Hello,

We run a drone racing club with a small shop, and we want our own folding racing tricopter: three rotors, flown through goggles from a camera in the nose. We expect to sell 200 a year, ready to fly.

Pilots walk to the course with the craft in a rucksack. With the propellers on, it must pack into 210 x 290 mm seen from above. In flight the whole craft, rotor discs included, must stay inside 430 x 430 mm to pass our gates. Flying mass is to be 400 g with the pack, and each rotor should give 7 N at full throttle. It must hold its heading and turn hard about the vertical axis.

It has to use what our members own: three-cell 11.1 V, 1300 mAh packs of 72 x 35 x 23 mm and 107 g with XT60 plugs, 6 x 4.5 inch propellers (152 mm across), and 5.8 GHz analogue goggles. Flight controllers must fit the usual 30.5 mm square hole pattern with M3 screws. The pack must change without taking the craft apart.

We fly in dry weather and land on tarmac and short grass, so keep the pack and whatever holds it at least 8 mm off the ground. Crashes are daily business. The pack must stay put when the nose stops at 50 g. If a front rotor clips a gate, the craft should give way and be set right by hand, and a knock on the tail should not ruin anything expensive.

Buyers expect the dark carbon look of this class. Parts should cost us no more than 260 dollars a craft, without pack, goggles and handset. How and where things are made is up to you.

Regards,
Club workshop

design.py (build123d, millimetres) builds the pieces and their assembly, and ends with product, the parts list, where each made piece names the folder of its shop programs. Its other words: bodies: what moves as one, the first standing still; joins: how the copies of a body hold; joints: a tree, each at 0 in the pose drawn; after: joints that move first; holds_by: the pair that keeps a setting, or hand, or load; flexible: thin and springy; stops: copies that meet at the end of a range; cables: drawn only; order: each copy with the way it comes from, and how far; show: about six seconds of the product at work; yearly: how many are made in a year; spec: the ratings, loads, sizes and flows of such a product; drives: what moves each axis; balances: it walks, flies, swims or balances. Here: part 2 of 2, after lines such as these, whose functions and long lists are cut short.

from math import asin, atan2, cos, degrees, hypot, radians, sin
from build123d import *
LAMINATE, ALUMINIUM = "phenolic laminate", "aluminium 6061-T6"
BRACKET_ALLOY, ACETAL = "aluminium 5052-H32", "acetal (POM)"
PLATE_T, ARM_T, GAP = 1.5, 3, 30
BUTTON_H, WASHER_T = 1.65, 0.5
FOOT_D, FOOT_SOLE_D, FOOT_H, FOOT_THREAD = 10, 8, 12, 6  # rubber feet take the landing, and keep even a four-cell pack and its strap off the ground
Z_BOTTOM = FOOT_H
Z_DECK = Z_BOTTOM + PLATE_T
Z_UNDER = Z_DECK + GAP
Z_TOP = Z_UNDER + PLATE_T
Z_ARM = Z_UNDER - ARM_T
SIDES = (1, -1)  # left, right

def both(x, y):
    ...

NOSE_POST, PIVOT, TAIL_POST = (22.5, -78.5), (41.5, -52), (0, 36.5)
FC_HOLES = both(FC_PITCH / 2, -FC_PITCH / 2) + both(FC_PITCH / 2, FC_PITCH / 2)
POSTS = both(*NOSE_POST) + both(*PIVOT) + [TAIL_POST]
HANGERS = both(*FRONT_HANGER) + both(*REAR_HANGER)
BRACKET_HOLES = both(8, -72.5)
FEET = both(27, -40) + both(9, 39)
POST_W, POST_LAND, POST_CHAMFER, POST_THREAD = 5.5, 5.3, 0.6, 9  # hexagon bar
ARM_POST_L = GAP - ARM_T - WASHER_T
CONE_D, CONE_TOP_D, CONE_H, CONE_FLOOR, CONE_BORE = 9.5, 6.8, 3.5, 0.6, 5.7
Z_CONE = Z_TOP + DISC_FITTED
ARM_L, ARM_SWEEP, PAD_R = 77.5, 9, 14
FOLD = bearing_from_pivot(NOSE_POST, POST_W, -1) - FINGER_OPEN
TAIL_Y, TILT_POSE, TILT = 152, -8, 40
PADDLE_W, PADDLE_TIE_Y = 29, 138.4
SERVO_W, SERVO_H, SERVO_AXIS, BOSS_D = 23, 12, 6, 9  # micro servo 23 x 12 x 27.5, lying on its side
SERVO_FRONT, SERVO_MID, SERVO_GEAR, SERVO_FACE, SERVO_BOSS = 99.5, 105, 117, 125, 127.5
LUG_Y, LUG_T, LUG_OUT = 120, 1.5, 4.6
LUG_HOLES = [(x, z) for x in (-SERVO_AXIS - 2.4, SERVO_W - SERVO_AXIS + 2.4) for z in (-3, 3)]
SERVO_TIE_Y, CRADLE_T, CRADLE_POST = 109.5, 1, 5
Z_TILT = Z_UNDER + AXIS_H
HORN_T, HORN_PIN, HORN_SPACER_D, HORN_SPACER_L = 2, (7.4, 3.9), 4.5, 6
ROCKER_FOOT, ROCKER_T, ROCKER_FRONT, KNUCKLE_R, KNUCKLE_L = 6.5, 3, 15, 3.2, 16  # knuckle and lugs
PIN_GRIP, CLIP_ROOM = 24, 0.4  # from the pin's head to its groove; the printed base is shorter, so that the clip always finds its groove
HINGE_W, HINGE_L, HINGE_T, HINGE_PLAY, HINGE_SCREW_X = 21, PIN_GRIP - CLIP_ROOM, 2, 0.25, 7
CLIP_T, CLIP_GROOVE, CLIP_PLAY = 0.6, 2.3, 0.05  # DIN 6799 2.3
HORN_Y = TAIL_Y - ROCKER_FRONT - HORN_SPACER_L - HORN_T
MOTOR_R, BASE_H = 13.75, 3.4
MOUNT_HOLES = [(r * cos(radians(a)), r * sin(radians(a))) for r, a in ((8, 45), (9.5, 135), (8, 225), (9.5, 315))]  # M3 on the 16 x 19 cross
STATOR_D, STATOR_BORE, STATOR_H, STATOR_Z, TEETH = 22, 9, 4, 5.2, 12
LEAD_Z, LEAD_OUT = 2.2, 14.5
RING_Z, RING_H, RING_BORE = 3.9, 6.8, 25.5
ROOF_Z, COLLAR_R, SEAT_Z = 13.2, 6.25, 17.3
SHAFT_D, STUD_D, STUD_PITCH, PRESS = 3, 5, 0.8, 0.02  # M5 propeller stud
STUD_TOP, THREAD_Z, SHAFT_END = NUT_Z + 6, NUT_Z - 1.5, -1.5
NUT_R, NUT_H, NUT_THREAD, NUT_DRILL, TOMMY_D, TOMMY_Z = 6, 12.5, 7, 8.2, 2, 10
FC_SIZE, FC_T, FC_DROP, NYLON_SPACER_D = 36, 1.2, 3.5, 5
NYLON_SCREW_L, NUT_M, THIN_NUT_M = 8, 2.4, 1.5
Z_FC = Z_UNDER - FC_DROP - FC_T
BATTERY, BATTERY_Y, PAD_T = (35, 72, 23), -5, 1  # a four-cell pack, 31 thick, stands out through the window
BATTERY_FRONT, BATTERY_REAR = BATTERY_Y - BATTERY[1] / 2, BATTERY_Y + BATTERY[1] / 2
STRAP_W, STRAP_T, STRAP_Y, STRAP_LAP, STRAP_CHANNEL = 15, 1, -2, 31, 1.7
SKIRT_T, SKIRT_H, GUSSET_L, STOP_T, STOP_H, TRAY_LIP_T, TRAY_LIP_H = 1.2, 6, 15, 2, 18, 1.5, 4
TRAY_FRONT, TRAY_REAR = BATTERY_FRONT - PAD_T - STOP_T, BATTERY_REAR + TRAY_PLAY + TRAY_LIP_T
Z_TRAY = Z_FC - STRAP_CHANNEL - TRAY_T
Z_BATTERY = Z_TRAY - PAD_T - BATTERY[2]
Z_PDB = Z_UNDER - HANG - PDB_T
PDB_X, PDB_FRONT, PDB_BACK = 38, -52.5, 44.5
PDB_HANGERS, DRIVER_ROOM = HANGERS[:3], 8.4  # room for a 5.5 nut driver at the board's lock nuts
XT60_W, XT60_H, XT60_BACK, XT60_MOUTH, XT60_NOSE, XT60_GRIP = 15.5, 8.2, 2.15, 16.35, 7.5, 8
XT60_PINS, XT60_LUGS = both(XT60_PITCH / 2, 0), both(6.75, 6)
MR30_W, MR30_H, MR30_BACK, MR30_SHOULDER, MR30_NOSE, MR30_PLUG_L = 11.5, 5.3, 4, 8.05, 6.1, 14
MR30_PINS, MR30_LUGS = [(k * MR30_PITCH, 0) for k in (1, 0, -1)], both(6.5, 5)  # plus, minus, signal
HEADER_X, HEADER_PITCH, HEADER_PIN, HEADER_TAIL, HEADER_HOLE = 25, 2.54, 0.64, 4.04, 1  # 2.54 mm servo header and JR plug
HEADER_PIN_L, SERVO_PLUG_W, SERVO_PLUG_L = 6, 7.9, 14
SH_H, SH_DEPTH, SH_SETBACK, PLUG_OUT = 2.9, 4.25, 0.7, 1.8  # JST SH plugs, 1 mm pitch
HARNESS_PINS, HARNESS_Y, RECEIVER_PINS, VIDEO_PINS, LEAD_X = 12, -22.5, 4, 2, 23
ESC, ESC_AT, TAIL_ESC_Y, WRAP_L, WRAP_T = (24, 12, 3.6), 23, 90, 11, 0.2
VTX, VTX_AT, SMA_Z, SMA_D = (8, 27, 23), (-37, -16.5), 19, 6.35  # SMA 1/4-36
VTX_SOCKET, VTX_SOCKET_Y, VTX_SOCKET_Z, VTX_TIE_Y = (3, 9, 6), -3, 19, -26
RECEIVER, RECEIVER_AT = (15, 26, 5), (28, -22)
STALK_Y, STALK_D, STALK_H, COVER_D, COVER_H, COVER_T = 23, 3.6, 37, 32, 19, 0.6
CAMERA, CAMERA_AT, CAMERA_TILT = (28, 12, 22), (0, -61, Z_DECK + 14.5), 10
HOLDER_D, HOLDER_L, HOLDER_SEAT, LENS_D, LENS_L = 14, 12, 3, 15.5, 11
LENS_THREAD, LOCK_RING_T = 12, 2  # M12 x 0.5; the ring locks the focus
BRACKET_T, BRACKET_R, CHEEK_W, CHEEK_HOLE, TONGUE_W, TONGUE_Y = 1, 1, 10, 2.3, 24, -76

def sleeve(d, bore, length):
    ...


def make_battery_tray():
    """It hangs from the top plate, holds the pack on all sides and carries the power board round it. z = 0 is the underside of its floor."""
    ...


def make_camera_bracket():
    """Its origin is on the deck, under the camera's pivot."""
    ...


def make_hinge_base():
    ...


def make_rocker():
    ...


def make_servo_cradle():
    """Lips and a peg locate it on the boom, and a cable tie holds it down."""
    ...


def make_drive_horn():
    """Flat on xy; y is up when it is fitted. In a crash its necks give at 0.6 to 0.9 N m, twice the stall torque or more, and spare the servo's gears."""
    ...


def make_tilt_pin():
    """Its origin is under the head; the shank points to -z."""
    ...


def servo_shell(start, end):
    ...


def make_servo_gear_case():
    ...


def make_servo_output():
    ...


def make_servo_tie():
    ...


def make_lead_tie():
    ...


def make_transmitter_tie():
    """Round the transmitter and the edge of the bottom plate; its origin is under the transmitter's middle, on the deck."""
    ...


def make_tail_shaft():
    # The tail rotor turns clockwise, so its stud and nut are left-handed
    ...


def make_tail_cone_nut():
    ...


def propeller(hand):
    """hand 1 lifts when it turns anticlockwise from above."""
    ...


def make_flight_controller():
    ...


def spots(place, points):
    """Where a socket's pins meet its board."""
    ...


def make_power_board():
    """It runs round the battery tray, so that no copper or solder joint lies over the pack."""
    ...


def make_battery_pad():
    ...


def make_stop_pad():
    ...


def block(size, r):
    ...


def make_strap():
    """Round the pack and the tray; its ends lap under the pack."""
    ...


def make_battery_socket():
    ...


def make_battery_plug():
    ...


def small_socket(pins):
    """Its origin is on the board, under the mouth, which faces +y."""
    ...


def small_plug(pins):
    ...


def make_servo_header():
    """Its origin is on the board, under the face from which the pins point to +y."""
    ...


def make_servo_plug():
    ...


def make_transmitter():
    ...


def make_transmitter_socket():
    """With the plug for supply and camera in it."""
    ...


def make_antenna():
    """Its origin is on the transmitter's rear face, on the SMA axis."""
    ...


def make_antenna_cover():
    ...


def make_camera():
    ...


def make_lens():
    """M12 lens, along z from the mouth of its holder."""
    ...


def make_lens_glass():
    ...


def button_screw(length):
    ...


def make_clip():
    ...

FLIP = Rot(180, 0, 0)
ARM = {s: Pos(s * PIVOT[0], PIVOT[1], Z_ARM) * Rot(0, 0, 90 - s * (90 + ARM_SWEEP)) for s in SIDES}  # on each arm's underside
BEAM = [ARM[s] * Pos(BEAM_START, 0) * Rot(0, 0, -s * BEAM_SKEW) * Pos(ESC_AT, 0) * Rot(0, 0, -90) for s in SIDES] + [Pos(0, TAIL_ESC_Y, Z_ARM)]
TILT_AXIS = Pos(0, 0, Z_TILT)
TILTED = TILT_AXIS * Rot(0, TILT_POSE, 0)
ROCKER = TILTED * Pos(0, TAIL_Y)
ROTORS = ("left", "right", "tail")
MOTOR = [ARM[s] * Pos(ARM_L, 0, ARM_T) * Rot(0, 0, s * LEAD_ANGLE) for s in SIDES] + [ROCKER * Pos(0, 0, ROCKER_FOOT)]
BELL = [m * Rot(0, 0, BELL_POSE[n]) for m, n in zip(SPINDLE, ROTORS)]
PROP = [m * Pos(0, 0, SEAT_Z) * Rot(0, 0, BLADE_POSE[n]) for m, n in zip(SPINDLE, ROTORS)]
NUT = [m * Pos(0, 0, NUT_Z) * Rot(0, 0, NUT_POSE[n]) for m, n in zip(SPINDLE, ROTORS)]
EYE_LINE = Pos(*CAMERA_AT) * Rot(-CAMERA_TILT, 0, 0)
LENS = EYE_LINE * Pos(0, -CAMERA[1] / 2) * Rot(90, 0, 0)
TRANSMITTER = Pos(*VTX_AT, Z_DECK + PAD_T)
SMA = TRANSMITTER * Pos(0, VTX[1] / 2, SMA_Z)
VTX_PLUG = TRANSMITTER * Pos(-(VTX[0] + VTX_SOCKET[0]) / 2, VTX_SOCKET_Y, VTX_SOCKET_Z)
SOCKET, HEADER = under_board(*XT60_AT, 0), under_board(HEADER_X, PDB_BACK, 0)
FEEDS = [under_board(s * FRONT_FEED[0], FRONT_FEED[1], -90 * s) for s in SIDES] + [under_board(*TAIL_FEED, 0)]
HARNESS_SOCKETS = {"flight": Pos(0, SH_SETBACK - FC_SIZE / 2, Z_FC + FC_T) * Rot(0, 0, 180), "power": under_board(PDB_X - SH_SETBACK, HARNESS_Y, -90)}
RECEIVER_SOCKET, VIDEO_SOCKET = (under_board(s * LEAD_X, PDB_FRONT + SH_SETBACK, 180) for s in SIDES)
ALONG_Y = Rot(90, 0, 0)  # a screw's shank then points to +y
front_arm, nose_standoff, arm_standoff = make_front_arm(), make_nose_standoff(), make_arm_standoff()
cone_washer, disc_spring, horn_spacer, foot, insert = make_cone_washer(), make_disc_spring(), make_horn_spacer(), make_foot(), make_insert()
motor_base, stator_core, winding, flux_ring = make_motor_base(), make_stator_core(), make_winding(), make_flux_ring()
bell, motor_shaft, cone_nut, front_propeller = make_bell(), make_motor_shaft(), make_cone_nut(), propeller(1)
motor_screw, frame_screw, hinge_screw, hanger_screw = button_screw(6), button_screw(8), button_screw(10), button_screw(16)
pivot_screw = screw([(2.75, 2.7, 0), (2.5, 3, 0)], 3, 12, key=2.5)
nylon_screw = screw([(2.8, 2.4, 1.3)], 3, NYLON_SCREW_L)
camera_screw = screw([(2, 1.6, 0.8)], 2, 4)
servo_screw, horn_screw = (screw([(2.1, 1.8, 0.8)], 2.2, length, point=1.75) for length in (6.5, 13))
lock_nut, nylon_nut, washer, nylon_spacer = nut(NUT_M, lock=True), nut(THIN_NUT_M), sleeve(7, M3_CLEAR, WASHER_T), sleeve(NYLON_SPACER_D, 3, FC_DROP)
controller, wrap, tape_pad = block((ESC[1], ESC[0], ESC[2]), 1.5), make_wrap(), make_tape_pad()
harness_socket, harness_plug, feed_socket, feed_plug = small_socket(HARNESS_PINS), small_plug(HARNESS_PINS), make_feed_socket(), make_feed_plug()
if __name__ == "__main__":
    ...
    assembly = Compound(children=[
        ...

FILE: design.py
        *[Pos(x, y, Z_DECK) * arm_standoff for x, y in POSTS[2:]],  # Arm standoff
        *[Pos(x, y, Z_ARM - WASHER_T) * washer for x, y in POSTS[2:]],  # Steel washer
        *[Pos(x, y, Z_TOP) * disc_spring for x, y in both(*PIVOT)],  # Disc spring
        *[Pos(x, y, Z_CONE) * cone_washer for x, y in both(*PIVOT)],  # Cone washer
        *[Pos(x, y, Z_CONE + CONE_FLOOR) * pivot_screw for x, y in both(*PIVOT)],  # Pivot screw
        *[Pos(x, y, Z_TOP) * frame_screw for x, y in POSTS[:2]],  # Frame screw
        *[Pos(x, y, Z_BOTTOM) * FLIP * frame_screw for x, y in POSTS + BRACKET_HOLES],  # Frame screw
        Pos(*HANGERS[3], Z_TOP) * frame_screw,  # Frame screw-10
        Pos(*TAIL_POST, Z_TOP) * button_screw(12),  # Tail screw-1
        *[Pos(x, y, Z_BOTTOM) * foot for x, y in FEET],  # Foot
        *[Pos(x, y, Z_DECK) * motor_screw for x, y in FEET],  # Foot screw
        Pos(0, 0, Z_TRAY) * make_battery_tray(),  # Battery tray-1
        *[Pos(x, y, z) * insert for (x, y), z in zip(HANGERS, (Z_UNDER, Z_UNDER, Z_ARM, Z_ARM))],  # Insert
        *[Pos(x, y, Z_TOP) * hanger_screw for x, y in PDB_HANGERS],  # Hanger screw
        *[Pos(x, y, Z_PDB) * FLIP * Rot(0, 0, 30) * lock_nut for x, y in PDB_HANGERS],  # Lock nut
        *[Pos(x, y, Z_DECK + BRACKET_T) * lock_nut for x, y in BRACKET_HOLES],  # Lock nut
        *[Pos(x, y, Z_ARM) * FLIP * lock_nut for x, y in both(HINGE_SCREW_X, TAIL_Y)],  # Lock nut
        *[Pos(x, y, Z_TOP) * nylon_screw for x, y in FC_HOLES],  # Nylon screw
        *[Pos(x, y, Z_FC + FC_T) * nylon_spacer for x, y in FC_HOLES],  # Nylon spacer
        *[Pos(x, y, Z_FC) * FLIP * nylon_nut for x, y in FC_HOLES],  # Nylon nut
        Pos(0, 0, Z_FC) * make_flight_controller(),  # Flight controller-1
        Pos(0, 0, Z_PDB) * make_power_board(),  # Power board-1
        *[place * harness_socket for place in HARNESS_SOCKETS.values()],  # Harness socket
        *[place * harness_plug for place in HARNESS_SOCKETS.values()],  # Harness plug
        VIDEO_SOCKET * small_socket(VIDEO_PINS),  # Lead socket-1
        VIDEO_SOCKET * small_plug(VIDEO_PINS),  # Lead plug-1
        RECEIVER_SOCKET * small_socket(RECEIVER_PINS),  # Receiver socket-1
        RECEIVER_SOCKET * small_plug(RECEIVER_PINS),  # Receiver plug-1
        *[place * feed_socket for place in FEEDS],  # Feed socket
        *[place * feed_plug for place in FEEDS],  # Feed plug
        HEADER * make_servo_header(),  # Servo header-1
        HEADER * make_servo_plug(),  # Servo plug-1
        SOCKET * make_battery_socket(),  # Battery socket-1
        SOCKET * make_battery_plug(),  # Battery plug-1
        Pos(0, BATTERY_Y, Z_TRAY - PAD_T) * make_battery_pad(),  # Battery pad-1
        Pos(0, BATTERY_FRONT, Z_TRAY - STOP_H / 2) * ALONG_Y * make_stop_pad(),  # Stop pad-1
        Pos(0, BATTERY_Y, Z_BATTERY) * block(BATTERY, 2),  # Battery-1
        Pos(0, STRAP_Y, Z_BATTERY) * make_strap(),  # Strap-1
        *[Pos(x, y, Z_DECK) * tape_pad for x, y in (VTX_AT, RECEIVER_AT)],  # Tape pad
        TRANSMITTER * make_transmitter(),  # Video transmitter-1
        VTX_PLUG * make_transmitter_socket(),  # Transmitter socket-1
        Pos(VTX_AT[0], VTX_TIE_Y, Z_DECK) * make_transmitter_tie(),  # Transmitter tie-1
        SMA * make_antenna(),  # Antenna-1
        SMA * Pos(0, STALK_Y, STALK_H) * make_antenna_cover(),  # Antenna cover-1
        Pos(*RECEIVER_AT, Z_DECK + PAD_T) * block(RECEIVER, 1),  # Receiver-1
        Pos(0, CAMERA_AT[1], Z_DECK) * make_camera_bracket(),  # Camera bracket-1
        EYE_LINE * make_camera(),  # Camera-1
        LENS * Pos(0, 0, -HOLDER_SEAT) * sleeve(HOLDER_D, LENS_THREAD, HOLDER_L + HOLDER_SEAT - LOCK_RING_T),  # Lens holder-1
        LENS * Pos(0, 0, HOLDER_L - LOCK_RING_T) * sleeve(HOLDER_D, LENS_THREAD, LOCK_RING_T),  # Lens lock ring-1
        LENS * Pos(0, 0, HOLDER_L) * make_lens(),  # Lens-1
        LENS * Pos(0, 0, HOLDER_L + LENS_L - 1.2) * make_lens_glass(),  # Lens glass-1
        *[Pos(*CAMERA_AT) * Rot(0, s * 90, 0) * Pos(0, 0, CAMERA[0] / 2 + BRACKET_T) * camera_screw for s in SIDES],  # Camera screw
        *[b * Pos(0, 0, -ESC[2]) * controller for b in BEAM],  # Speed controller
        *[b * wrap for b in BEAM],  # Tape wrap
        Pos(0, TAIL_Y, Z_TILT) * make_hinge_base(),  # Hinge base-1
        *[Pos(x, y, Z_UNDER + HINGE_T) * hinge_screw for x, y in both(HINGE_SCREW_X, TAIL_Y)],  # Hinge screw
        Pos(0, TAIL_Y - HINGE_L / 2, Z_TILT) * ALONG_Y * make_tilt_pin(),  # Tilt pin-1
        Pos(0, TAIL_Y - HINGE_L / 2 + PIN_GRIP + CLIP_T, Z_TILT) * ALONG_Y * Rot(0, 0, 180) * make_clip(),  # Clip-1
        ROCKER * make_rocker(),  # Rocker-1
        TILTED * Pos(0, HORN_Y + HORN_T) * ALONG_Y * make_drive_horn(),  # Drive horn-1
        *[TILTED * Pos(x, TAIL_Y - ROCKER_FRONT, z) * ALONG_Y * horn_spacer for x, z in both(*HORN_PIN)],  # Horn spacer
        *[TILTED * Pos(x, HORN_Y, z) * ALONG_Y * horn_screw for x, z in both(*HORN_PIN)],  # Horn screw
        TILT_AXIS * make_servo_cradle(),  # Servo cradle-1
        TILT_AXIS * make_servo_gear_case(),  # Servo gear case-1
        TILT_AXIS * servo_shell(SERVO_MID, SERVO_GEAR),  # Servo body-1
        TILT_AXIS * servo_shell(SERVO_FRONT, SERVO_MID),  # Servo end cap-1
        TILTED * make_servo_output(),  # Servo output-1
        *[TILT_AXIS * Pos(x, LUG_Y, z) * ALONG_Y * servo_screw for x, z in LUG_HOLES],  # Servo screw
        TILT_AXIS * Pos(0, SERVO_TIE_Y) * make_servo_tie(),  # Servo tie-1
        Pos(0, PADDLE_TIE_Y, Z_ARM) * make_lead_tie(),  # Lead tie-1
        *[m * motor_base for m in MOTOR],  # Motor base
        *[m * stator_core for m in MOTOR],  # Stator
        *[m * winding for m in MOTOR],  # Winding
        *[m * Pos(x, y, -ARM_T) * FLIP * motor_screw for m in MOTOR for x, y in MOUNT_HOLES],  # Motor screw
        *[b * bell for b in BELL],  # Bell
        *[b * Pos(0, 0, RING_Z) * flux_ring for b in BELL],  # Flux ring
        *[b * motor_shaft for b in BELL[:2]],  # Motor shaft
        BELL[2] * make_tail_shaft(),  # Tail shaft-1
        *[place * front_propeller for place in PROP[:2]],  # Front propeller
        PROP[2] * propeller(-1),  # Tail propeller-1
        *[place * cone_nut for place in NUT[:2]],  # Cone nut
        NUT[2] * make_tail_cone_nut(),  # Tail cone nut-1
    ])


# ---------------------------------------------------------------- product
def xyz(place, x=0, y=0, z=0):
    return [round(v, 3) for v in (place * Pos(x, y, z)).position]


def way(place, x=0, y=0, z=0):
    return [round(v, 6) for v in (place * Pos(x, y, z)).position - place.position]


def copies(name, *numbers):
    return [f"{name}-{n}" for n in numbers]


def made(name, material, finish, **more):
    return {name: {"folder": name.lower().replace(" ", "_"), "material": material, "finish": finish, **more}}


def thread(male, d, pitch, start, end):
    return {"male": male, "d": d, "pitch": pitch, "from": list(start), "to": list(end)}


def tapped_ends(length):
    return [thread(False, 3, 0.5, (0, 0, 0), (0, 0, POST_THREAD)), thread(False, 3, 0.5, (0, 0, length), (0, 0, length - POST_THREAD))]


def put(names, come_from=None, travel=None):
    step = {"put": [names] if isinstance(names, str) else names}
    return {**step, "from": list(come_from), "travel": travel} if come_from else step


def motor_screws_of(n):
    return copies("Motor screw", *range(4 * n - 3, 4 * n + 1))


def stator_of(n):
    return [f"Motor base-{n}", f"Stator-{n}", f"Winding-{n}"]


def rotor_of(n):
    return [f"Bell-{n}", f"Flux ring-{n}", SHAFTS[n - 1]]


def laid(name, how):
    return {"put": [name], "in_place": how}


def arm_steps(n):
    return {"group": f"arm {n}", "steps": [put(ARMS[n - 1]), put(stator_of(n) + rotor_of(n), ABOVE, 10), put(motor_screws_of(n), BELOW, 10),
                                           put(f"Speed controller-{n}", BELOW, 10), laid(f"Tape wrap-{n}", "wound")]}


def pivot_steps(n):
    return [put(f"Disc spring-{n}", ABOVE, 5), put(f"Cone washer-{n}", ABOVE, 5), put(f"Pivot screw-{n}", ABOVE, 15),
            put(f"@arm {n}", BELOW, 12), put(f"Steel washer-{n}", BELOW, 10), put(f"Arm standoff-{n}", BELOW, 10)]


def screwed_up(screw, spacer):
    """A screw through the top plate, made fast at once by what is threaded on from below."""
    return [put(screw, ABOVE, 12), put(spacer, BELOW, 12)]


def plugged(plug, socket, travel):
    return put(plug, way(socket, y=1), travel)


def cable(d, finish, *stops):
    """stops: (body, point) or (body, point, direction); without one, the cable runs on smoothly."""
    points = [Vector(*s[1]) for s in stops]
    legs = [(b - a).normalized() for a, b in zip(points, points[1:])]
    ways = [Vector(*s[2]) if len(s) > 2 else legs[max(k - 1, 0)] + legs[min(k, len(legs) - 1)] for k, s in enumerate(stops)]
    return {"d": d, "finish": finish, "through": [[s[0], [round(v, 2) for v in p], [round(v, 3) for v in w.normalized()]] for s, p, w in zip(stops, points, ways)]}


def cores(d, colours, *stops):
    """Cores side by side. Each stop is (body, point, the way across them) and may end with a direction."""
    middle = (len(colours) - 1) / 2
    return [cable(d, colour, *[(body, Vector(*point) + Vector(*across).normalized() * (k - middle) * (d + 0.05), *rest) for body, point, across, *rest in stops])
            for k, colour in enumerate(colours)]


def at(body, place, point, direction=None):
    return (body, xyz(place, *point), way(place, *direction)) if direction else (body, xyz(place, *point))


RED, DARK, WHITE, YELLOW, BROWN = "#b3261e rubber", "black rubber", "#e8e4dc rubber", "#eeaa22 rubber", "#5a3420 rubber"
X, Y, Z = (1, 0, 0), (0, 1, 0), (0, 0, 1)
MAIN_WIRE, BRANCH_WIRE, PHASE_WIRE, SIGNAL_WIRE = 2.8, 1.8, 1.4, 0.9  # 16, 20, 22 and 28 AWG
ESC_FEEDS = [(BRANCH_WIRE, RED), (BRANCH_WIRE, DARK), (SIGNAL_WIRE, WHITE)]
ESC_MID, ESC_END = -ESC[2] / 2, ESC[0] / 2
BEAM_BODIES = ("left arm", "right arm", "frame")


def feed_cables(n):
    """From a speed controller to its plug; the front ones pass behind the pivot and sag under the arm, so that folding slackens them."""
    body, out = BEAM_BODIES[n], []
    for (d, colour), (x, y) in zip(ESC_FEEDS, MR30_PINS):
        sag = [at(body, BEAM[n], (SIDES[n] * 1.5 - x, -ESC_END - 9, ESC_MID - 3), (0, 1, 0.3))] if n < 2 else []
        out.append(cable(d, colour, at("frame", FEEDS[n], (x, MR30_SHOULDER + MR30_PLUG_L, MR30_H / 2), Y), *sag, at(body, BEAM[n], (-x, -ESC_END, ESC_MID), Y)))
    return out


def front_phase_cables(n):
    """Their spare length lies flat under the left arm, and hangs in a loop under the right one."""
    s, arm, out = SIDES[n], BEAM_BODIES[n], []
    for k in (-1, 0, 1):
        t = 1.55 * k
        flat = [((72, -6 - t, -4.4), (1, -0.1, 0)), ((79.5 + t, 1.5, -4), (0, 1, 0)), ((72, 9 + t, -3), (-1, 0, 0))]
        loop = [((69, t - 2.5, -6.5), (1, 0, -1.2)), ((ARM_L + 1, t - 3, -12.8), (1, 0, 0)), ((ARM_L + 5.6, t - 3, -8.2), (0, 0, 1)), ((ARM_L + 1, t - 2.5, -3.6), (-1, 0.2, 0)),
                ((68, t + 4.5, -2.8), (-1, 0.8, 0))]
        edge = [((56, t + 9, -2.4), (-1, 0, 0)), ((51.5, t + 9, 2.1), (0, 0, 1)), ((56, t + 9, 6.6), (1, 0.05, 0))]
        out.append(cable(PHASE_WIRE, DARK, at(arm, BEAM[n], (t, ESC_END, ESC_MID), Y),
                         *[at(arm, ARM[s], (x, s * y, z), (u, s * v, w)) for (x, y, z), (u, v, w) in (flat if s > 0 else loop) + edge],
                         at(arm, MOTOR[n], (LEAD_OUT, -s * t, LEAD_Z), (-1, 0, 0))))
    return out


def tail_cables():
    out = []
    for k in (-1, 0, 1):
        t = 1.55 * k
        out.append(cable(PHASE_WIRE, DARK, at("frame", BEAM[2], (t, ESC_END, ESC_MID), Y), ("frame", (t + 0.3, SERVO_TIE_Y, Z_ARM - 1.9)),
                         ("frame", (t + 7, PADDLE_TIE_Y, Z_ARM - 0.85), (0.15, 1, 0)), ("frame", (14, 150 - t, Z_ARM - 7), (1, 0.6, 0)),
                         at("rocker", ROCKER, (20.5, 0.5 - t, -1), Z), at("rocker", MOTOR[2], (LEAD_OUT, -t, LEAD_Z), (-1, 0, 0))))
    return out + cores(SIGNAL_WIRE, (BROWN, RED, YELLOW), ("frame", xyz(HEADER, 0, SERVO_PLUG_L, HEADER_PITCH / 2), X, Y), ("frame", (9, 80, Z_ARM - 6), (1, 0.8, 0)),
                       ("frame", (-8, 98, Z_ARM - 5), (0.5, 0.7, -0.4)), ("frame", (-11, 107, Z_ARM + 1.5), (0, 0.8, -0.6)), ("frame", (-10.5, 113, Z_TILT - 3), (0, 1, -0.3), (0.3, 0.4, 1)),
                       ("frame", (-SERVO_AXIS, 114.2, Z_TILT), Y, X))


def plug_end(socket):
    return xyz(socket, 0, PLUG_OUT, SH_H / 2)


def harness():
    """It sweeps to the left over the tray and turns round the power board's edge, where it is plugged last."""
    over, under, bend = Z_ARM - 1, Z_PDB - SH_H / 2, PDB_X + 3.5
    return cores(SIGNAL_WIRE, [WHITE] * (HARNESS_PINS - 4) + [RED, WHITE, WHITE, DARK], ("frame", plug_end(HARNESS_SOCKETS["flight"]), X, (0, -1, 0)), ("frame", (8.5, -27.6, over + 1), Y, X),
                 ("frame", (20, -27.6, over), Y, X), ("frame", (bend, HARNESS_Y, over), Y, X), ("frame", (bend + (over - under) / 2, HARNESS_Y, (over + under) / 2), Y, (0, 0, -1)),
                 ("frame", (bend, HARNESS_Y, under), Y, (-1, 0, 0)), ("frame", plug_end(HARNESS_SOCKETS["power"]), Y, (-1, 0, 0)))


def transmitter_lead(colours, shift, *stops):
    """From the transmitter's plug down and forward, under the right speed controller's plug."""
    mouth = VTX_PLUG * Pos(-0.3, -VTX_SOCKET[1] / 2)
    return cores(SIGNAL_WIRE, colours, ("frame", xyz(mouth, 0, 0, shift), Z, (0, -1, 0)), ("frame", xyz(mouth, 0, -5 - shift, -5), (0, -1, 0), (0, 0, -1)),
                 ("frame", xyz(mouth, 0, -10, shift - 10), Z, (0, -1, 0)), *stops)


# Supply rails
# - 11.1 V, 8 A in hover and 53 A peak: battery, 16 AWG pair, XT60, power board, where the unfused plus lies on inner copper; from there
#   through a 25 A fuse, an MR30 plug and a 20 AWG pair each to the three 18 A speed controllers. A 3 A fuse feeds both step-downs.
# - 11.1 V, 0.25 A: through a 0.5 A fuse of its own and an LC filter to the transmitter, so that a fault there leaves the controls alive.
# - 5 V, 0.35 A: step-down U1 on the power board, or USB on the bench, to the receiver, the buzzer and, by the twelve-core harness, the flight controller.
# - 6 V, 1.5 A at stall: step-down U2 on the power board, by the servo header, for the servo alone.
# - 3.3 V, 0.1 A: regulator on the flight controller, for its processor and its gyroscope and accelerometer.
# - 5 V, 0.1 A: from the transmitter to the camera, whose video signal returns in the same flat cable.
# Each motor has three phase wires from its speed controller, which senses and brakes it through them. The flight controller's four
# pulse outputs run through the harness and the power board to the white wires and the servo's lead; the servo reads its own potentiometer.
# The harness also carries USB from the socket on the power board's left edge, the receiver's two signals, the buzzer's drive and the divided battery voltage.
# The pack has no protection circuit: at 3.5 V a cell the pilot's radio warns by telemetry and the buzzer sounds; at 3 V the speed controllers cut their power.
# Stop: the radio's arming switch or the failsafe, or pull the plug.
RECEIVER_FACE = Pos(RECEIVER_AT[0], RECEIVER_AT[1] - RECEIVER[1] / 2, Z_DECK + PAD_T + RECEIVER[2] / 2)
CABLES = [
    *feed_cables(0), *feed_cables(1), *feed_cables(2), *front_phase_cables(0), *front_phase_cables(1), *tail_cables(), *harness(),
    *[cable(MAIN_WIRE, colour, ("frame", (22.5 - r, BATTERY_REAR, Z_DECK + 5.5), Y), ("frame", (22.5, BATTERY_REAR + r + 3, Z_DECK + 8), (1, 0, 0.25)),
            ("frame", (x, BATTERY_REAR + 3, Z_PDB - 6), (0, -1, 0.35)), ("frame", (x, y + XT60_MOUTH + XT60_GRIP, Z_PDB - XT60_H / 2), (0, -1, 0)))
      for colour, r, (x, y) in zip((RED, DARK), (10, 15), spots(SOCKET, XT60_PINS))],
    *cores(SIGNAL_WIRE, (YELLOW, WHITE, RED, DARK), ("frame", plug_end(RECEIVER_SOCKET), X, (0, -1, 0)), ("frame", (LEAD_X, PDB_FRONT - 6, Z_PDB - 6.5), X, (0, 0, -1)),
           ("frame", (26, -49, Z_DECK + 4.5), X, (0.2, 1, -0.2)), ("frame", xyz(RECEIVER_FACE), X, Y)),
    *transmitter_lead((RED, DARK), 1.45, ("frame", (-33, -50, Z_PDB - 8), (0.6, 0.5, 1)), ("frame", (-25, PDB_FRONT - 6, Z_PDB - 6), (1, 0.6, 0), (0.4, -0.2, 1)),
                      ("frame", plug_end(VIDEO_SOCKET), X, Y)),
    *transmitter_lead((DARK, RED, YELLOW), -0.95, ("frame", (-30, -45.5, Z_DECK + 9), Z), ("frame", (-13, -48, Z_DECK + 12.5), Z, (1, 0, 0.1)),
                      ("frame", xyz(EYE_LINE, -6, CAMERA[1] / 2), Z, way(EYE_LINE, y=-1))),
    # The receiver's two aerials go round the power board's front corners and leave through the rear slots.
    cable(1, DARK, at("frame", RECEIVER_FACE, (5, 0, 0), (0, -1, 0)), ("frame", (33.5, -47, Z_DECK + 6)), ("frame", (34, -52, Z_PDB - 1), Z), ("frame", (33, -46.5, Z_ARM - 2), (0, 1, 0.25)),
          ("frame", (34, -41.5, Z_TOP - 0.7), (0.1, 0.1, 1)), ("frame", (37, -42.5, Z_TOP + 7)), ("frame", (39.5, -38.5, Z_TOP + 11), (0, 1, 0.05)), ("frame", (37.5, -3, Z_TOP + 10.5))),
    cable(1, DARK, at("frame", RECEIVER_FACE, (-5, 0, 0), (0, -1, 0)), ("frame", (20.5, -46, Z_DECK + 3)), ("frame", (13, -49, Z_DECK + 3), (-1, 0, 0)),
          ("frame", (-20, -50.5, Z_DECK + 5), (-1, -0.1, 0.25)), ("frame", (-34, -53.5, Z_PDB - 8), (-0.4, 0, 1)), ("frame", (-34, -52, Z_PDB), (0.1, 0.2, 1)),
          ("frame", (-32.5, -46.5, Z_ARM - 2), (0, 1, 0.25)), ("frame", (-33.4, -41.6, Z_UNDER - 0.5), (-0.2, 0.1, 1)), ("frame", (-37.5, -40.5, Z_TOP + 2), (-1, 0.4, 0.3)),
          ("frame", (-49.5, -29, Z_TOP + 4.5)), ("frame", (-64, -13.5, Z_TOP + 6.5)), ("frame", (-74.5, -1.5, Z_TOP + 7.5)), ("frame", (-80, 6.5, Z_TOP + 9.5))),
]

ABOVE, BELOW, AHEAD, ASTERN = (0, 0, 1), (0, 0, -1), (0, -1, 0), (0, 1, 0)
ARMS = ["Front arm-1", "Front arm-2", "Tail arm-1"]
SHAFTS, NUTS = ["Motor shaft-1", "Motor shaft-2", "Tail shaft-1"], ["Cone nut-1", "Cone nut-2", "Tail cone nut-1"]
INSERTS = copies("Insert", 1, 2, 3, 4)
POWER_SOCKETS = ["Battery socket-1", *copies("Feed socket", 1, 2, 3), "Harness socket-2", "Lead socket-1", "Receiver socket-1", "Servo header-1"]
PROPS = ["Front propeller-1", "Front propeller-2", "Tail propeller-1"]
CARBON, CARBON_ANODISED = "#2a2624 plastic", "#2a2624 anodised"
BLACK, GREEN, BRIGHT = "#1b1b1b plastic", "#31501f anodised", "stainless steel"
STUD_THREAD = thread(True, STUD_D, STUD_PITCH, (0, 0, STUD_TOP), (0, 0, THREAD_Z))
CONE_THREAD = thread(False, STUD_D, STUD_PITCH, (0, 0, 0), (0, 0, NUT_THREAD))
IVORY = "#f1ecdc plastic"
OUTRUNNER = "brushless outrunner motor 2204, 2300 rpm/V, 17 A, balanced, with M5 stud (left-hand at the tail)"
SERVO = "digital metal-gear micro servo 23 x 12 x 27.5, 6 V, 0.3 N m"
FPV_TRANSMITTER = "5.8 GHz video transmitter 7 to 17 V, 200 mW, with 5 V camera supply"
FPV_CAMERA = "650-line analogue camera 5 V with M12 lens"
FPV_ANTENNA = "5.8 GHz four-lobe antenna with right-angle SMA plug"

product = {
    "name": "Folding carbon racing tricopter",
    "yearly": 200,
    "balances": True,  # it flies
    "pieces": {
        **made("Top plate", LAMINATE, CARBON), **made("Bottom plate", LAMINATE, CARBON),
        **made("Front arm", ALUMINIUM, CARBON_ANODISED), **made("Tail arm", ALUMINIUM, CARBON_ANODISED),
        **made("Nose standoff", ALUMINIUM, "black anodised", threads=tapped_ends(GAP)),
        **made("Arm standoff", ALUMINIUM, "black anodised", threads=tapped_ends(ARM_POST_L)),
        **made("Battery tray", "PA12", "#d9d4cc plastic"),
        **made("Cone washer", ALUMINIUM, "#a9794a anodised"),
        **made("Camera bracket", BRACKET_ALLOY, "black anodised"),
        **made("Hinge base", "PA12", BLACK), **made("Rocker", "PA12", BLACK), **made("Servo cradle", "PA12", BLACK),
        **made("Drive horn", ACETAL, BLACK), **made("Horn spacer", ALUMINIUM, "aluminium"),
        **made("Flight controller", "FR4", "black"), **made("Power board", "FR4", "black"),
        **made("Battery pad", "foam", "black rubber"), **made("Stop pad", "foam", "black rubber"), **made("Tape pad", "foam", "black rubber"),
        "Motor base": {"bought": OUTRUNNER, "finish": GREEN, "material": ALUMINIUM, "grams": 3.6, "threads": [thread(False, 3, 0.5, (x, y, 0), (x, y, BASE_H)) for x, y in MOUNT_HOLES]},
        "Stator": {"bought": OUTRUNNER, "finish": "#4a4d48 paint", "material": "electrical steel", "grams": 4.4},
        "Winding": {"bought": OUTRUNNER, "finish": "copper", "material": "copper", "grams": 3.4},
        "Bell": {"bought": OUTRUNNER, "finish": GREEN, "material": ALUMINIUM, "grams": 2.8},
        "Flux ring": {"bought": OUTRUNNER, "finish": "black paint", "material": "steel", "grams": 6.2},
        "Motor shaft": {"bought": OUTRUNNER, "finish": BRIGHT, "material": "steel", "grams": 2.9, "threads": [STUD_THREAD]},
        "Tail shaft": {"bought": OUTRUNNER, "finish": BRIGHT, "material": "steel", "grams": 2.9, "threads": [{**STUD_THREAD, "left": True}]},
        "Cone nut": {"bought": "propeller cone nut M5, right-hand", "finish": GREEN, "material": ALUMINIUM, "grams": 1.7, "threads": [CONE_THREAD]},
        "Tail cone nut": {"bought": "propeller cone nut M5, left-hand thread", "finish": GREEN, "material": ALUMINIUM, "grams": 1.7, "threads": [{**CONE_THREAD, "left": True}]},
        "Disc spring": {"bought": "disc spring DIN 2093, 8 x 3.2 x 0.5", "finish": "blackened steel", "material": "spring steel", "grams": 0.17, "flexible": True},
        "Tilt pin": {"bought": "headed pin 3 h8 x 26, ground stainless, with a groove for an E-clip", "finish": BRIGHT, "material": "stainless steel 303", "grams": 1.6},
        "Foot": {"bought": "conical rubber foot 10 x 12 with an M3 brass insert", "finish": "black rubber", "material": "rubber", "grams": 1.1,
                 "threads": [thread(False, 3, 0.5, (0, 0, 0), (0, 0, -FOOT_THREAD))]},
        "Insert": {"bought": "INSERT M3x4"},
        "Clip": {"bought": "DIN6799 2.3"},
        "Front propeller": {"bought": "propeller 6 x 4.5 inch, anticlockwise", "finish": "#9be03c plastic", "material": "PA6-GF30", "grams": 3.6},
        "Tail propeller": {"bought": "propeller 6 x 4.5 inch, clockwise", "finish": "#2b2725 plastic", "material": "PA6-GF30", "grams": 3.6},
        "Speed controller": {"bought": "brushless speed controller 18 A, 2 to 4 cells, sleeved", "finish": BLACK, "grams": 4.5},
        "Tape wrap": {"bought": "PVC insulating tape, wound 11 wide", "finish": "#1e221c plastic", "material": "PVC", "grams": 0.15, "flexible": True},
        "Servo gear case": {"bought": SERVO, "finish": BLACK, "grams": 6},
        "Servo body": {"bought": SERVO, "finish": "#c4202c anodised", "grams": 10.5},
        "Servo end cap": {"bought": SERVO, "finish": BLACK, "grams": 2.5},
        "Servo output": {"bought": SERVO, "finish": "brass", "grams": 2},

        "Servo tie": {"bought": "cable tie 2.5 x 100", "finish": "white plastic", "material": "PA6", "grams": 0.3, "flexible": True},
        "Transmitter tie": {"bought": "cable tie 2.5 x 100", "finish": "white plastic", "material": "PA6", "grams": 0.3, "flexible": True},
        "Lead tie": {"bought": "cable tie 2.5 x 100, black", "finish": BLACK, "material": "PA6", "grams": 0.3, "flexible": True},
        "Battery": {"bought": "lithium polymer battery 3S 11.1 V 1300 mAh 45C", "finish": "#c9c2bc plastic", "grams": 107},
        "Battery plug": {"bought": "XT60 plug, 60 A", "finish": "#e6b81e plastic", "grams": 3.2},
        "Battery socket": {"bought": "XT60PW board socket, 60 A", "finish": "#e6b81e plastic", "grams": 3.5},
        "Feed socket": {"bought": "MR30PW board socket, 3 pins, 30 A", "finish": BLACK, "grams": 1.2},
        "Feed plug": {"bought": "MR30 plug, 3 pins, 30 A", "finish": BLACK, "grams": 1},
        "Harness socket": {"bought": "JST SH board socket, 12 pins", "finish": IVORY, "grams": 0.18},
        "Harness plug": {"bought": "JST SH plug, 12 pins", "finish": IVORY, "grams": 0.1},
        "Lead socket": {"bought": "JST SH board socket, 2 pins", "finish": IVORY, "grams": 0.06},
        "Lead plug": {"bought": "JST SH plug, 2 pins", "finish": IVORY, "grams": 0.03},
        "Receiver socket": {"bought": "JST SH board socket, 4 pins", "finish": IVORY, "grams": 0.09},
        "Receiver plug": {"bought": "JST SH plug, 4 pins", "finish": IVORY, "grams": 0.05},
        "Servo header": {"bought": "right-angle pin header 1 x 3, 2.54 mm, 3 A", "finish": BLACK, "grams": 0.2},
        "Servo plug": {"bought": "JR servo plug, 3 pins, 3 A", "finish": BLACK, "grams": 0.3},
        "Strap": {"bought": "hook-and-loop battery strap 15 x 160", "finish": "black fabric", "material": "fabric", "grams": 1.5},
        "Receiver": {"bought": "2.4 GHz radio receiver 5 V, serial output, telemetry, failsafe", "finish": BLACK, "grams": 3.5},
        "Transmitter socket": {"bought": FPV_TRANSMITTER, "finish": IVORY, "grams": 0.2},
        "Video transmitter": {"bought": FPV_TRANSMITTER, "finish": "#dcd6d2 plastic", "grams": 6.8,
                              "threads": [thread(True, SMA_D, 0.706, (0, VTX[1] / 2 + 10, SMA_Z), (0, VTX[1] / 2 + 2, SMA_Z))]},
        "Antenna": {"bought": FPV_ANTENNA, "finish": "gold", "material": "brass", "grams": 7, "threads": [thread(False, SMA_D, 0.706, (0, 5, 0), (0, 10, 0))]},
        "Antenna cover": {"bought": FPV_ANTENNA, "finish": "clear", "material": "PC", "grams": 2},
        "Camera": {"bought": FPV_CAMERA, "finish": BLACK, "grams": 6.5,
                   "threads": [thread(False, 2, 0.4, (s * CAMERA[0] / 2, 0, 0), (s * (CAMERA[0] / 2 - 4), 0, 0)) for s in SIDES]},
        "Lens holder": {"bought": FPV_CAMERA, "finish": "aluminium", "grams": 1.1,
                        "threads": [thread(False, LENS_THREAD, 0.5, (0, 0, HOLDER_L + HOLDER_SEAT - LOCK_RING_T), (0, 0, HOLDER_SEAT))]},
        "Lens lock ring": {"bought": FPV_CAMERA, "finish": "aluminium", "grams": 0.2, "threads": [thread(False, LENS_THREAD, 0.5, (0, 0, LOCK_RING_T), (0, 0, 0))]},
        "Lens": {"bought": FPV_CAMERA, "finish": BLACK, "grams": 3, "threads": [thread(True, LENS_THREAD, 0.5, (0, 0, -7), (0, 0, LENS_L - 6))]},
        "Lens glass": {"bought": FPV_CAMERA, "finish": "#77706e plastic", "material": "glass", "grams": 0.4},
        "Pivot screw": {"bought": "ISO4762 M3x12", "finish": "#6b4526 paint"},
        "Frame screw": {"bought": "ISO7380 M3x8", "finish": BRIGHT}, "Tail screw": {"bought": "ISO7380 M3x12", "finish": BRIGHT},
        "Hanger screw": {"bought": "ISO7380 M3x16", "finish": BRIGHT}, "Foot screw": {"bought": "ISO7380 M3x6", "finish": "blackened steel"},
        "Hinge screw": {"bought": "ISO7380 M3x10", "finish": "blackened steel"}, "Motor screw": {"bought": "ISO7380 M3x6", "finish": "blackened steel"},
        "Camera screw": {"bought": "ISO7045 M2x4"}, "Servo screw": {"bought": "TAPPING 2.2x6.5"}, "Horn screw": {"bought": "TAPPING 2.2x13"},
        "Lock nut": {"bought": "ISO10511 M3"}, "Steel washer": {"bought": "ISO7089 M3"},
        "Nylon screw": {"bought": "nylon pan-head screw M3 x 8", "finish": IVORY, "material": "PA6", "grams": 0.12,
                        "threads": [thread(True, 3, 0.5, (0, 0, 0), (0, 0, -NYLON_SCREW_L))]},
        "Nylon nut": {"bought": "ISO4035 M3", "finish": IVORY, "material": "PA6", "grams": 0.04},
        "Nylon spacer": {"bought": "nylon spacer 5 x 3.5, threaded M3", "finish": IVORY, "material": "PA6", "grams": 0.05,
                         "threads": [thread(False, 3, 0.5, (0, 0, 0), (0, 0, FC_DROP))]},
    },
    "bodies": {
        "frame": ["Top plate-1"],
        **{f"{name} arm": [ARMS[n - 1], f"Speed controller-{n}", f"Tape wrap-{n}", *stator_of(n), *motor_screws_of(n)] for n, name in enumerate(ROTORS[:2], 1)},
        "rocker": ["Rocker-1", "Drive horn-1", "Servo output-1", *copies("Horn spacer", 1, 2), *copies("Horn screw", 1, 2), *stator_of(3), *motor_screws_of(3)],
        **{f"{name} rotor": [*rotor_of(n), NUTS[n - 1], PROPS[n - 1]] for n, name in enumerate(ROTORS, 1)},
    },
    "joins": [
        *[[f"Tape wrap-{n}", held, "glue"] for n, arm in enumerate(ARMS, 1) for held in (f"Speed controller-{n}", arm)],
        ["Tilt pin-1", "Hinge base-1", "press"], ["Clip-1", "Tilt pin-1", "snap"], *[[insert, "Battery tray-1", "press"] for insert in INSERTS],
        ["Harness socket-1", "Flight controller-1", "solder"], *[[socket, "Power board-1", "solder"] for socket in POWER_SOCKETS],
        *[[f"{kind} plug-{n}", f"{kind} socket-{n}", "press"] for kind, count in (("Battery", 1), ("Feed", 3), ("Harness", 2), ("Lead", 1), ("Receiver", 1)) for n in range(1, count + 1)],
        ["Servo plug-1", "Servo header-1", "press"],
        ["Lens holder-1", "Camera-1", "glue"], ["Lens glass-1", "Lens-1", "glue"],
        ["Battery pad-1", "Battery tray-1", "glue"], ["Stop pad-1", "Battery tray-1", "glue"], ["Strap-1", "Battery-1", "tie"], ["Strap-1", "Battery tray-1", "tie"],
        ["Tape pad-1", "Bottom plate-1", "glue"], ["Tape pad-1", "Video transmitter-1", "glue"],
        ["Tape pad-2", "Bottom plate-1", "glue"], ["Tape pad-2", "Receiver-1", "glue"],
        ["Servo tie-1", "Servo body-1", "tie"], ["Servo tie-1", "Tail arm-1", "tie"], ["Lead tie-1", "Tail arm-1", "tie"],
        ["Transmitter tie-1", "Video transmitter-1", "tie"], ["Transmitter tie-1", "Bottom plate-1", "tie"],
    ],
    "joints": [
        # The disc spring clamps each arm with 360 N: it slips at 0.43 N m, six times its rotor's peak torque, and 0.05 of wear leaves two thirds of that.
        *[{"name": f"{name} fold", "type": "hinge", "on": "frame", "moves": f"{name} arm", "at": xyz(ARM[s]), "axis": [0, 0, s], "range": [0, round(FOLD, 1)],
           "holds_by": ["Top plate-1", arm], "after": {f"{name} rotor": 90}} for s, name, arm in zip(SIDES, ROTORS, ARMS)],
        # The tilt pin carries the thrust; the servo, which floats under its tie, only turns the rocker.
        {"name": "tail tilt", "type": "hinge", "on": "frame", "moves": "rocker", "at": xyz(ROCKER), "axis": [0, 1, 0], "range": [-TILT - TILT_POSE, TILT - TILT_POSE]},
        *[{"name": f"{name} rotor", "type": "hinge", "on": on, "moves": f"{name} rotor", "at": xyz(m, z=STATOR_Z), "axis": way(m, z=1)}
          for name, on, m in zip(ROTORS, ("left arm", "right arm", "rocker"), MOTOR)],
    ],
    "stops": [{"joint": f"{name} fold", "at": at, "between": [f"Front arm-{n}", post]}
              for n, name in enumerate(ROTORS[:2], 1) for at, post in ((0, "Battery tray-1"), (round(FOLD, 1), f"Nose standoff-{n}"))],
    "drives": [
        # 2300 rpm/V gives 4.15 mN m an ampere: 12 A steady, 17 A peak; 25,500 rpm unloaded at 11.1 V.
        *[{"joint": f"{name} rotor", "by": [f"Stator-{n}", f"Flux ring-{n}"], "rated": 0.05, "peak": 0.07, "speed": 153000} for n, name in enumerate(ROTORS, 1)],
        # The flight controller is set to cap the pitch rate at 5 rad/s, where the tail rotor's spin asks 0.11 N m of the servo; 13.6 rad/s would stall it.
        {"joint": "tail tilt", "by": ["Servo gear case-1", "Servo output-1"], "rated": 0.1, "peak": 0.3, "speed": 1000},
    ],
    "cables": CABLES,
    "order": [
        arm_steps(1), arm_steps(2),
        {"group": "rocker", "steps": [put("Rocker-1"), put(stator_of(3) + rotor_of(3), way(ROCKER, z=1), 10), put(motor_screws_of(3), way(ROCKER, z=-1), 15)]},
        {"group": "tail", "steps": [
            put("Tail arm-1"), put("Hinge base-1", ABOVE, 5), put(copies("Hinge screw", 1, 2), ABOVE, 18), put(copies("Lock nut", 6, 7), BELOW, 8),
            put("@rocker", ABOVE, 12), put("Tilt pin-1", AHEAD, 32), put("Clip-1", X, 20),
            put(copies("Horn spacer", 1, 2), ABOVE, 10), put("Drive horn-1", ABOVE, 15), put(copies("Horn screw", 1, 2), AHEAD, 15),
            put("Servo cradle-1", ABOVE, 20), put(["Servo gear case-1", "Servo body-1", "Servo end cap-1", "Servo output-1"], AHEAD, 35),
            put(copies("Servo screw", 1, 2, 3, 4), AHEAD, 30), laid("Servo tie-1", "tied"),
            put("Speed controller-3", BELOW, 10), laid("Tape wrap-3", "wound"), laid("Lead tie-1", "tied")]},
        {"group": "power", "steps": [put("Power board-1"), put(POWER_SOCKETS, BELOW, 6)]},
        {"group": "flight", "steps": [put("Flight controller-1"), put("Harness socket-1", ABOVE, 5), plugged("Harness plug-1", HARNESS_SOCKETS["flight"], 4)]},
        # The strap is laid in its channel on the bench; the channel is straight and open at both ends, so a new one is pushed through from the side.
        {"group": "tray", "steps": [put("Battery tray-1"), put(INSERTS, ABOVE, 6), put("Battery pad-1", BELOW, 20), put("Stop pad-1", BELOW, 20), laid("Strap-1", "threaded")]},
        {"group": "belly", "steps": [
            put("Bottom plate-1"), put(copies("Foot", 1, 2, 3, 4), BELOW, 5), put(copies("Foot screw", 1, 2, 3, 4), ABOVE, 8),
            put("Camera bracket-1", ABOVE, 5), put(copies("Frame screw", 8, 9), BELOW, 10), put(copies("Lock nut", 4, 5), ABOVE, 10),
            put(["Camera-1", "Lens holder-1", "Lens lock ring-1", "Lens-1", "Lens glass-1"], ABOVE, 25), put("Camera screw-1", (1, 0, 0), 8), put("Camera screw-2", (-1, 0, 0), 8),
            put(copies("Tape pad", 1, 2), ABOVE, 5), put(["Video transmitter-1", "Transmitter socket-1", "Receiver-1"], ABOVE, 5), laid("Transmitter tie-1", "tied")]},
        put("Top plate-1"), *[step for n in (1, 2, 3, 4) for step in screwed_up(f"Nylon screw-{n}", f"Nylon spacer-{n}")],
        put("@flight", BELOW, 10), put(copies("Nylon nut", 1, 2, 3, 4), BELOW, 8),
        put("Tail screw-1", ABOVE, 15), put("@tail", BELOW, 12), put("Steel washer-3", BELOW, 10), put("Arm standoff-3", BELOW, 10),
        *pivot_steps(1), *pivot_steps(2), *screwed_up("Frame screw-1", "Nose standoff-1"), *screwed_up("Frame screw-2", "Nose standoff-2"),
        # Once the hanger screws are fast in the tray's inserts, they are the studs for the power board.
        put("@tray", BELOW, 35), put([*copies("Hanger screw", 1, 2, 3), "Frame screw-10"], ABOVE, 18),
        put("@power", BELOW, 35), put(copies("Lock nut", 1, 2, 3), BELOW, 25),
        *[plugged(f"Feed plug-{n}", feed, 8) for n, feed in enumerate(FEEDS, 1)], plugged("Servo plug-1", HEADER, 8), plugged("Harness plug-2", HARNESS_SOCKETS["power"], 4),
        put("@belly", BELOW, 35), put(copies("Frame screw", 3, 4, 5, 6, 7), BELOW, 15),
        *[{"put": [plug], "path": [[0, -8, 0], [side * 30, 0, 0]]} for side, plug in zip(SIDES, ("Receiver plug-1", "Lead plug-1"))], put(["Antenna-1", "Antenna cover-1"], ASTERN, 10),
        put("Battery-1", BELOW, 25),
        put(PROPS[:2], ABOVE, 18), put(PROPS[2], way(ROCKER, z=1), 18), put(NUTS[:2], ABOVE, 10), put(NUTS[2], way(ROCKER, z=1), 10),
        plugged("Battery plug-1", SOCKET, 10),  # last, so that no motor can start under the fingers
    ],
    "show": [
        {"move": {"left rotor": 90, "right rotor": 90}, "seconds": 0.3},
        {"move": {"left fold": 70, "right fold": 70}, "seconds": 0.8},
        {"move": {"left fold": 0, "right fold": 0}, "seconds": 0.8},
        {"move": {"left rotor": 720, "right rotor": 720, "tail rotor": -720, "tail tilt": -TILT_POSE}, "seconds": 1},
        {"move": {"left rotor": 2160, "right rotor": 2160, "tail rotor": -2160, "tail tilt": TILT - TILT_POSE}, "seconds": 1, "steady": True},
        {"move": {"left rotor": 4320, "right rotor": 4320, "tail rotor": -4320, "tail tilt": -TILT - TILT_POSE}, "seconds": 1.5, "steady": True},
        {"move": {"left rotor": 5400, "right rotor": 5400, "tail rotor": -5400, "tail tilt": 0}, "seconds": 0.8, "steady": True},
    ],
    "spec": {"grams": 400, "volts": 11.1, "mates": [["Top plate-1", "holes 30.5"]],
             "loads": [*({"on": name, "newtons": 7, "way": way(m, z=1), "at": xyz(m, z=SEAT_Z)} for name, m in zip(PROPS, MOTOR)),  # full thrust
                       {"on": "Battery tray-1", "newtons": 52, "way": list(AHEAD), "at": [0, TRAY_FRONT + STOP_T, Z_TRAY - STOP_H / 2]}]},  # the pack in a 50 g nose-in crash
}
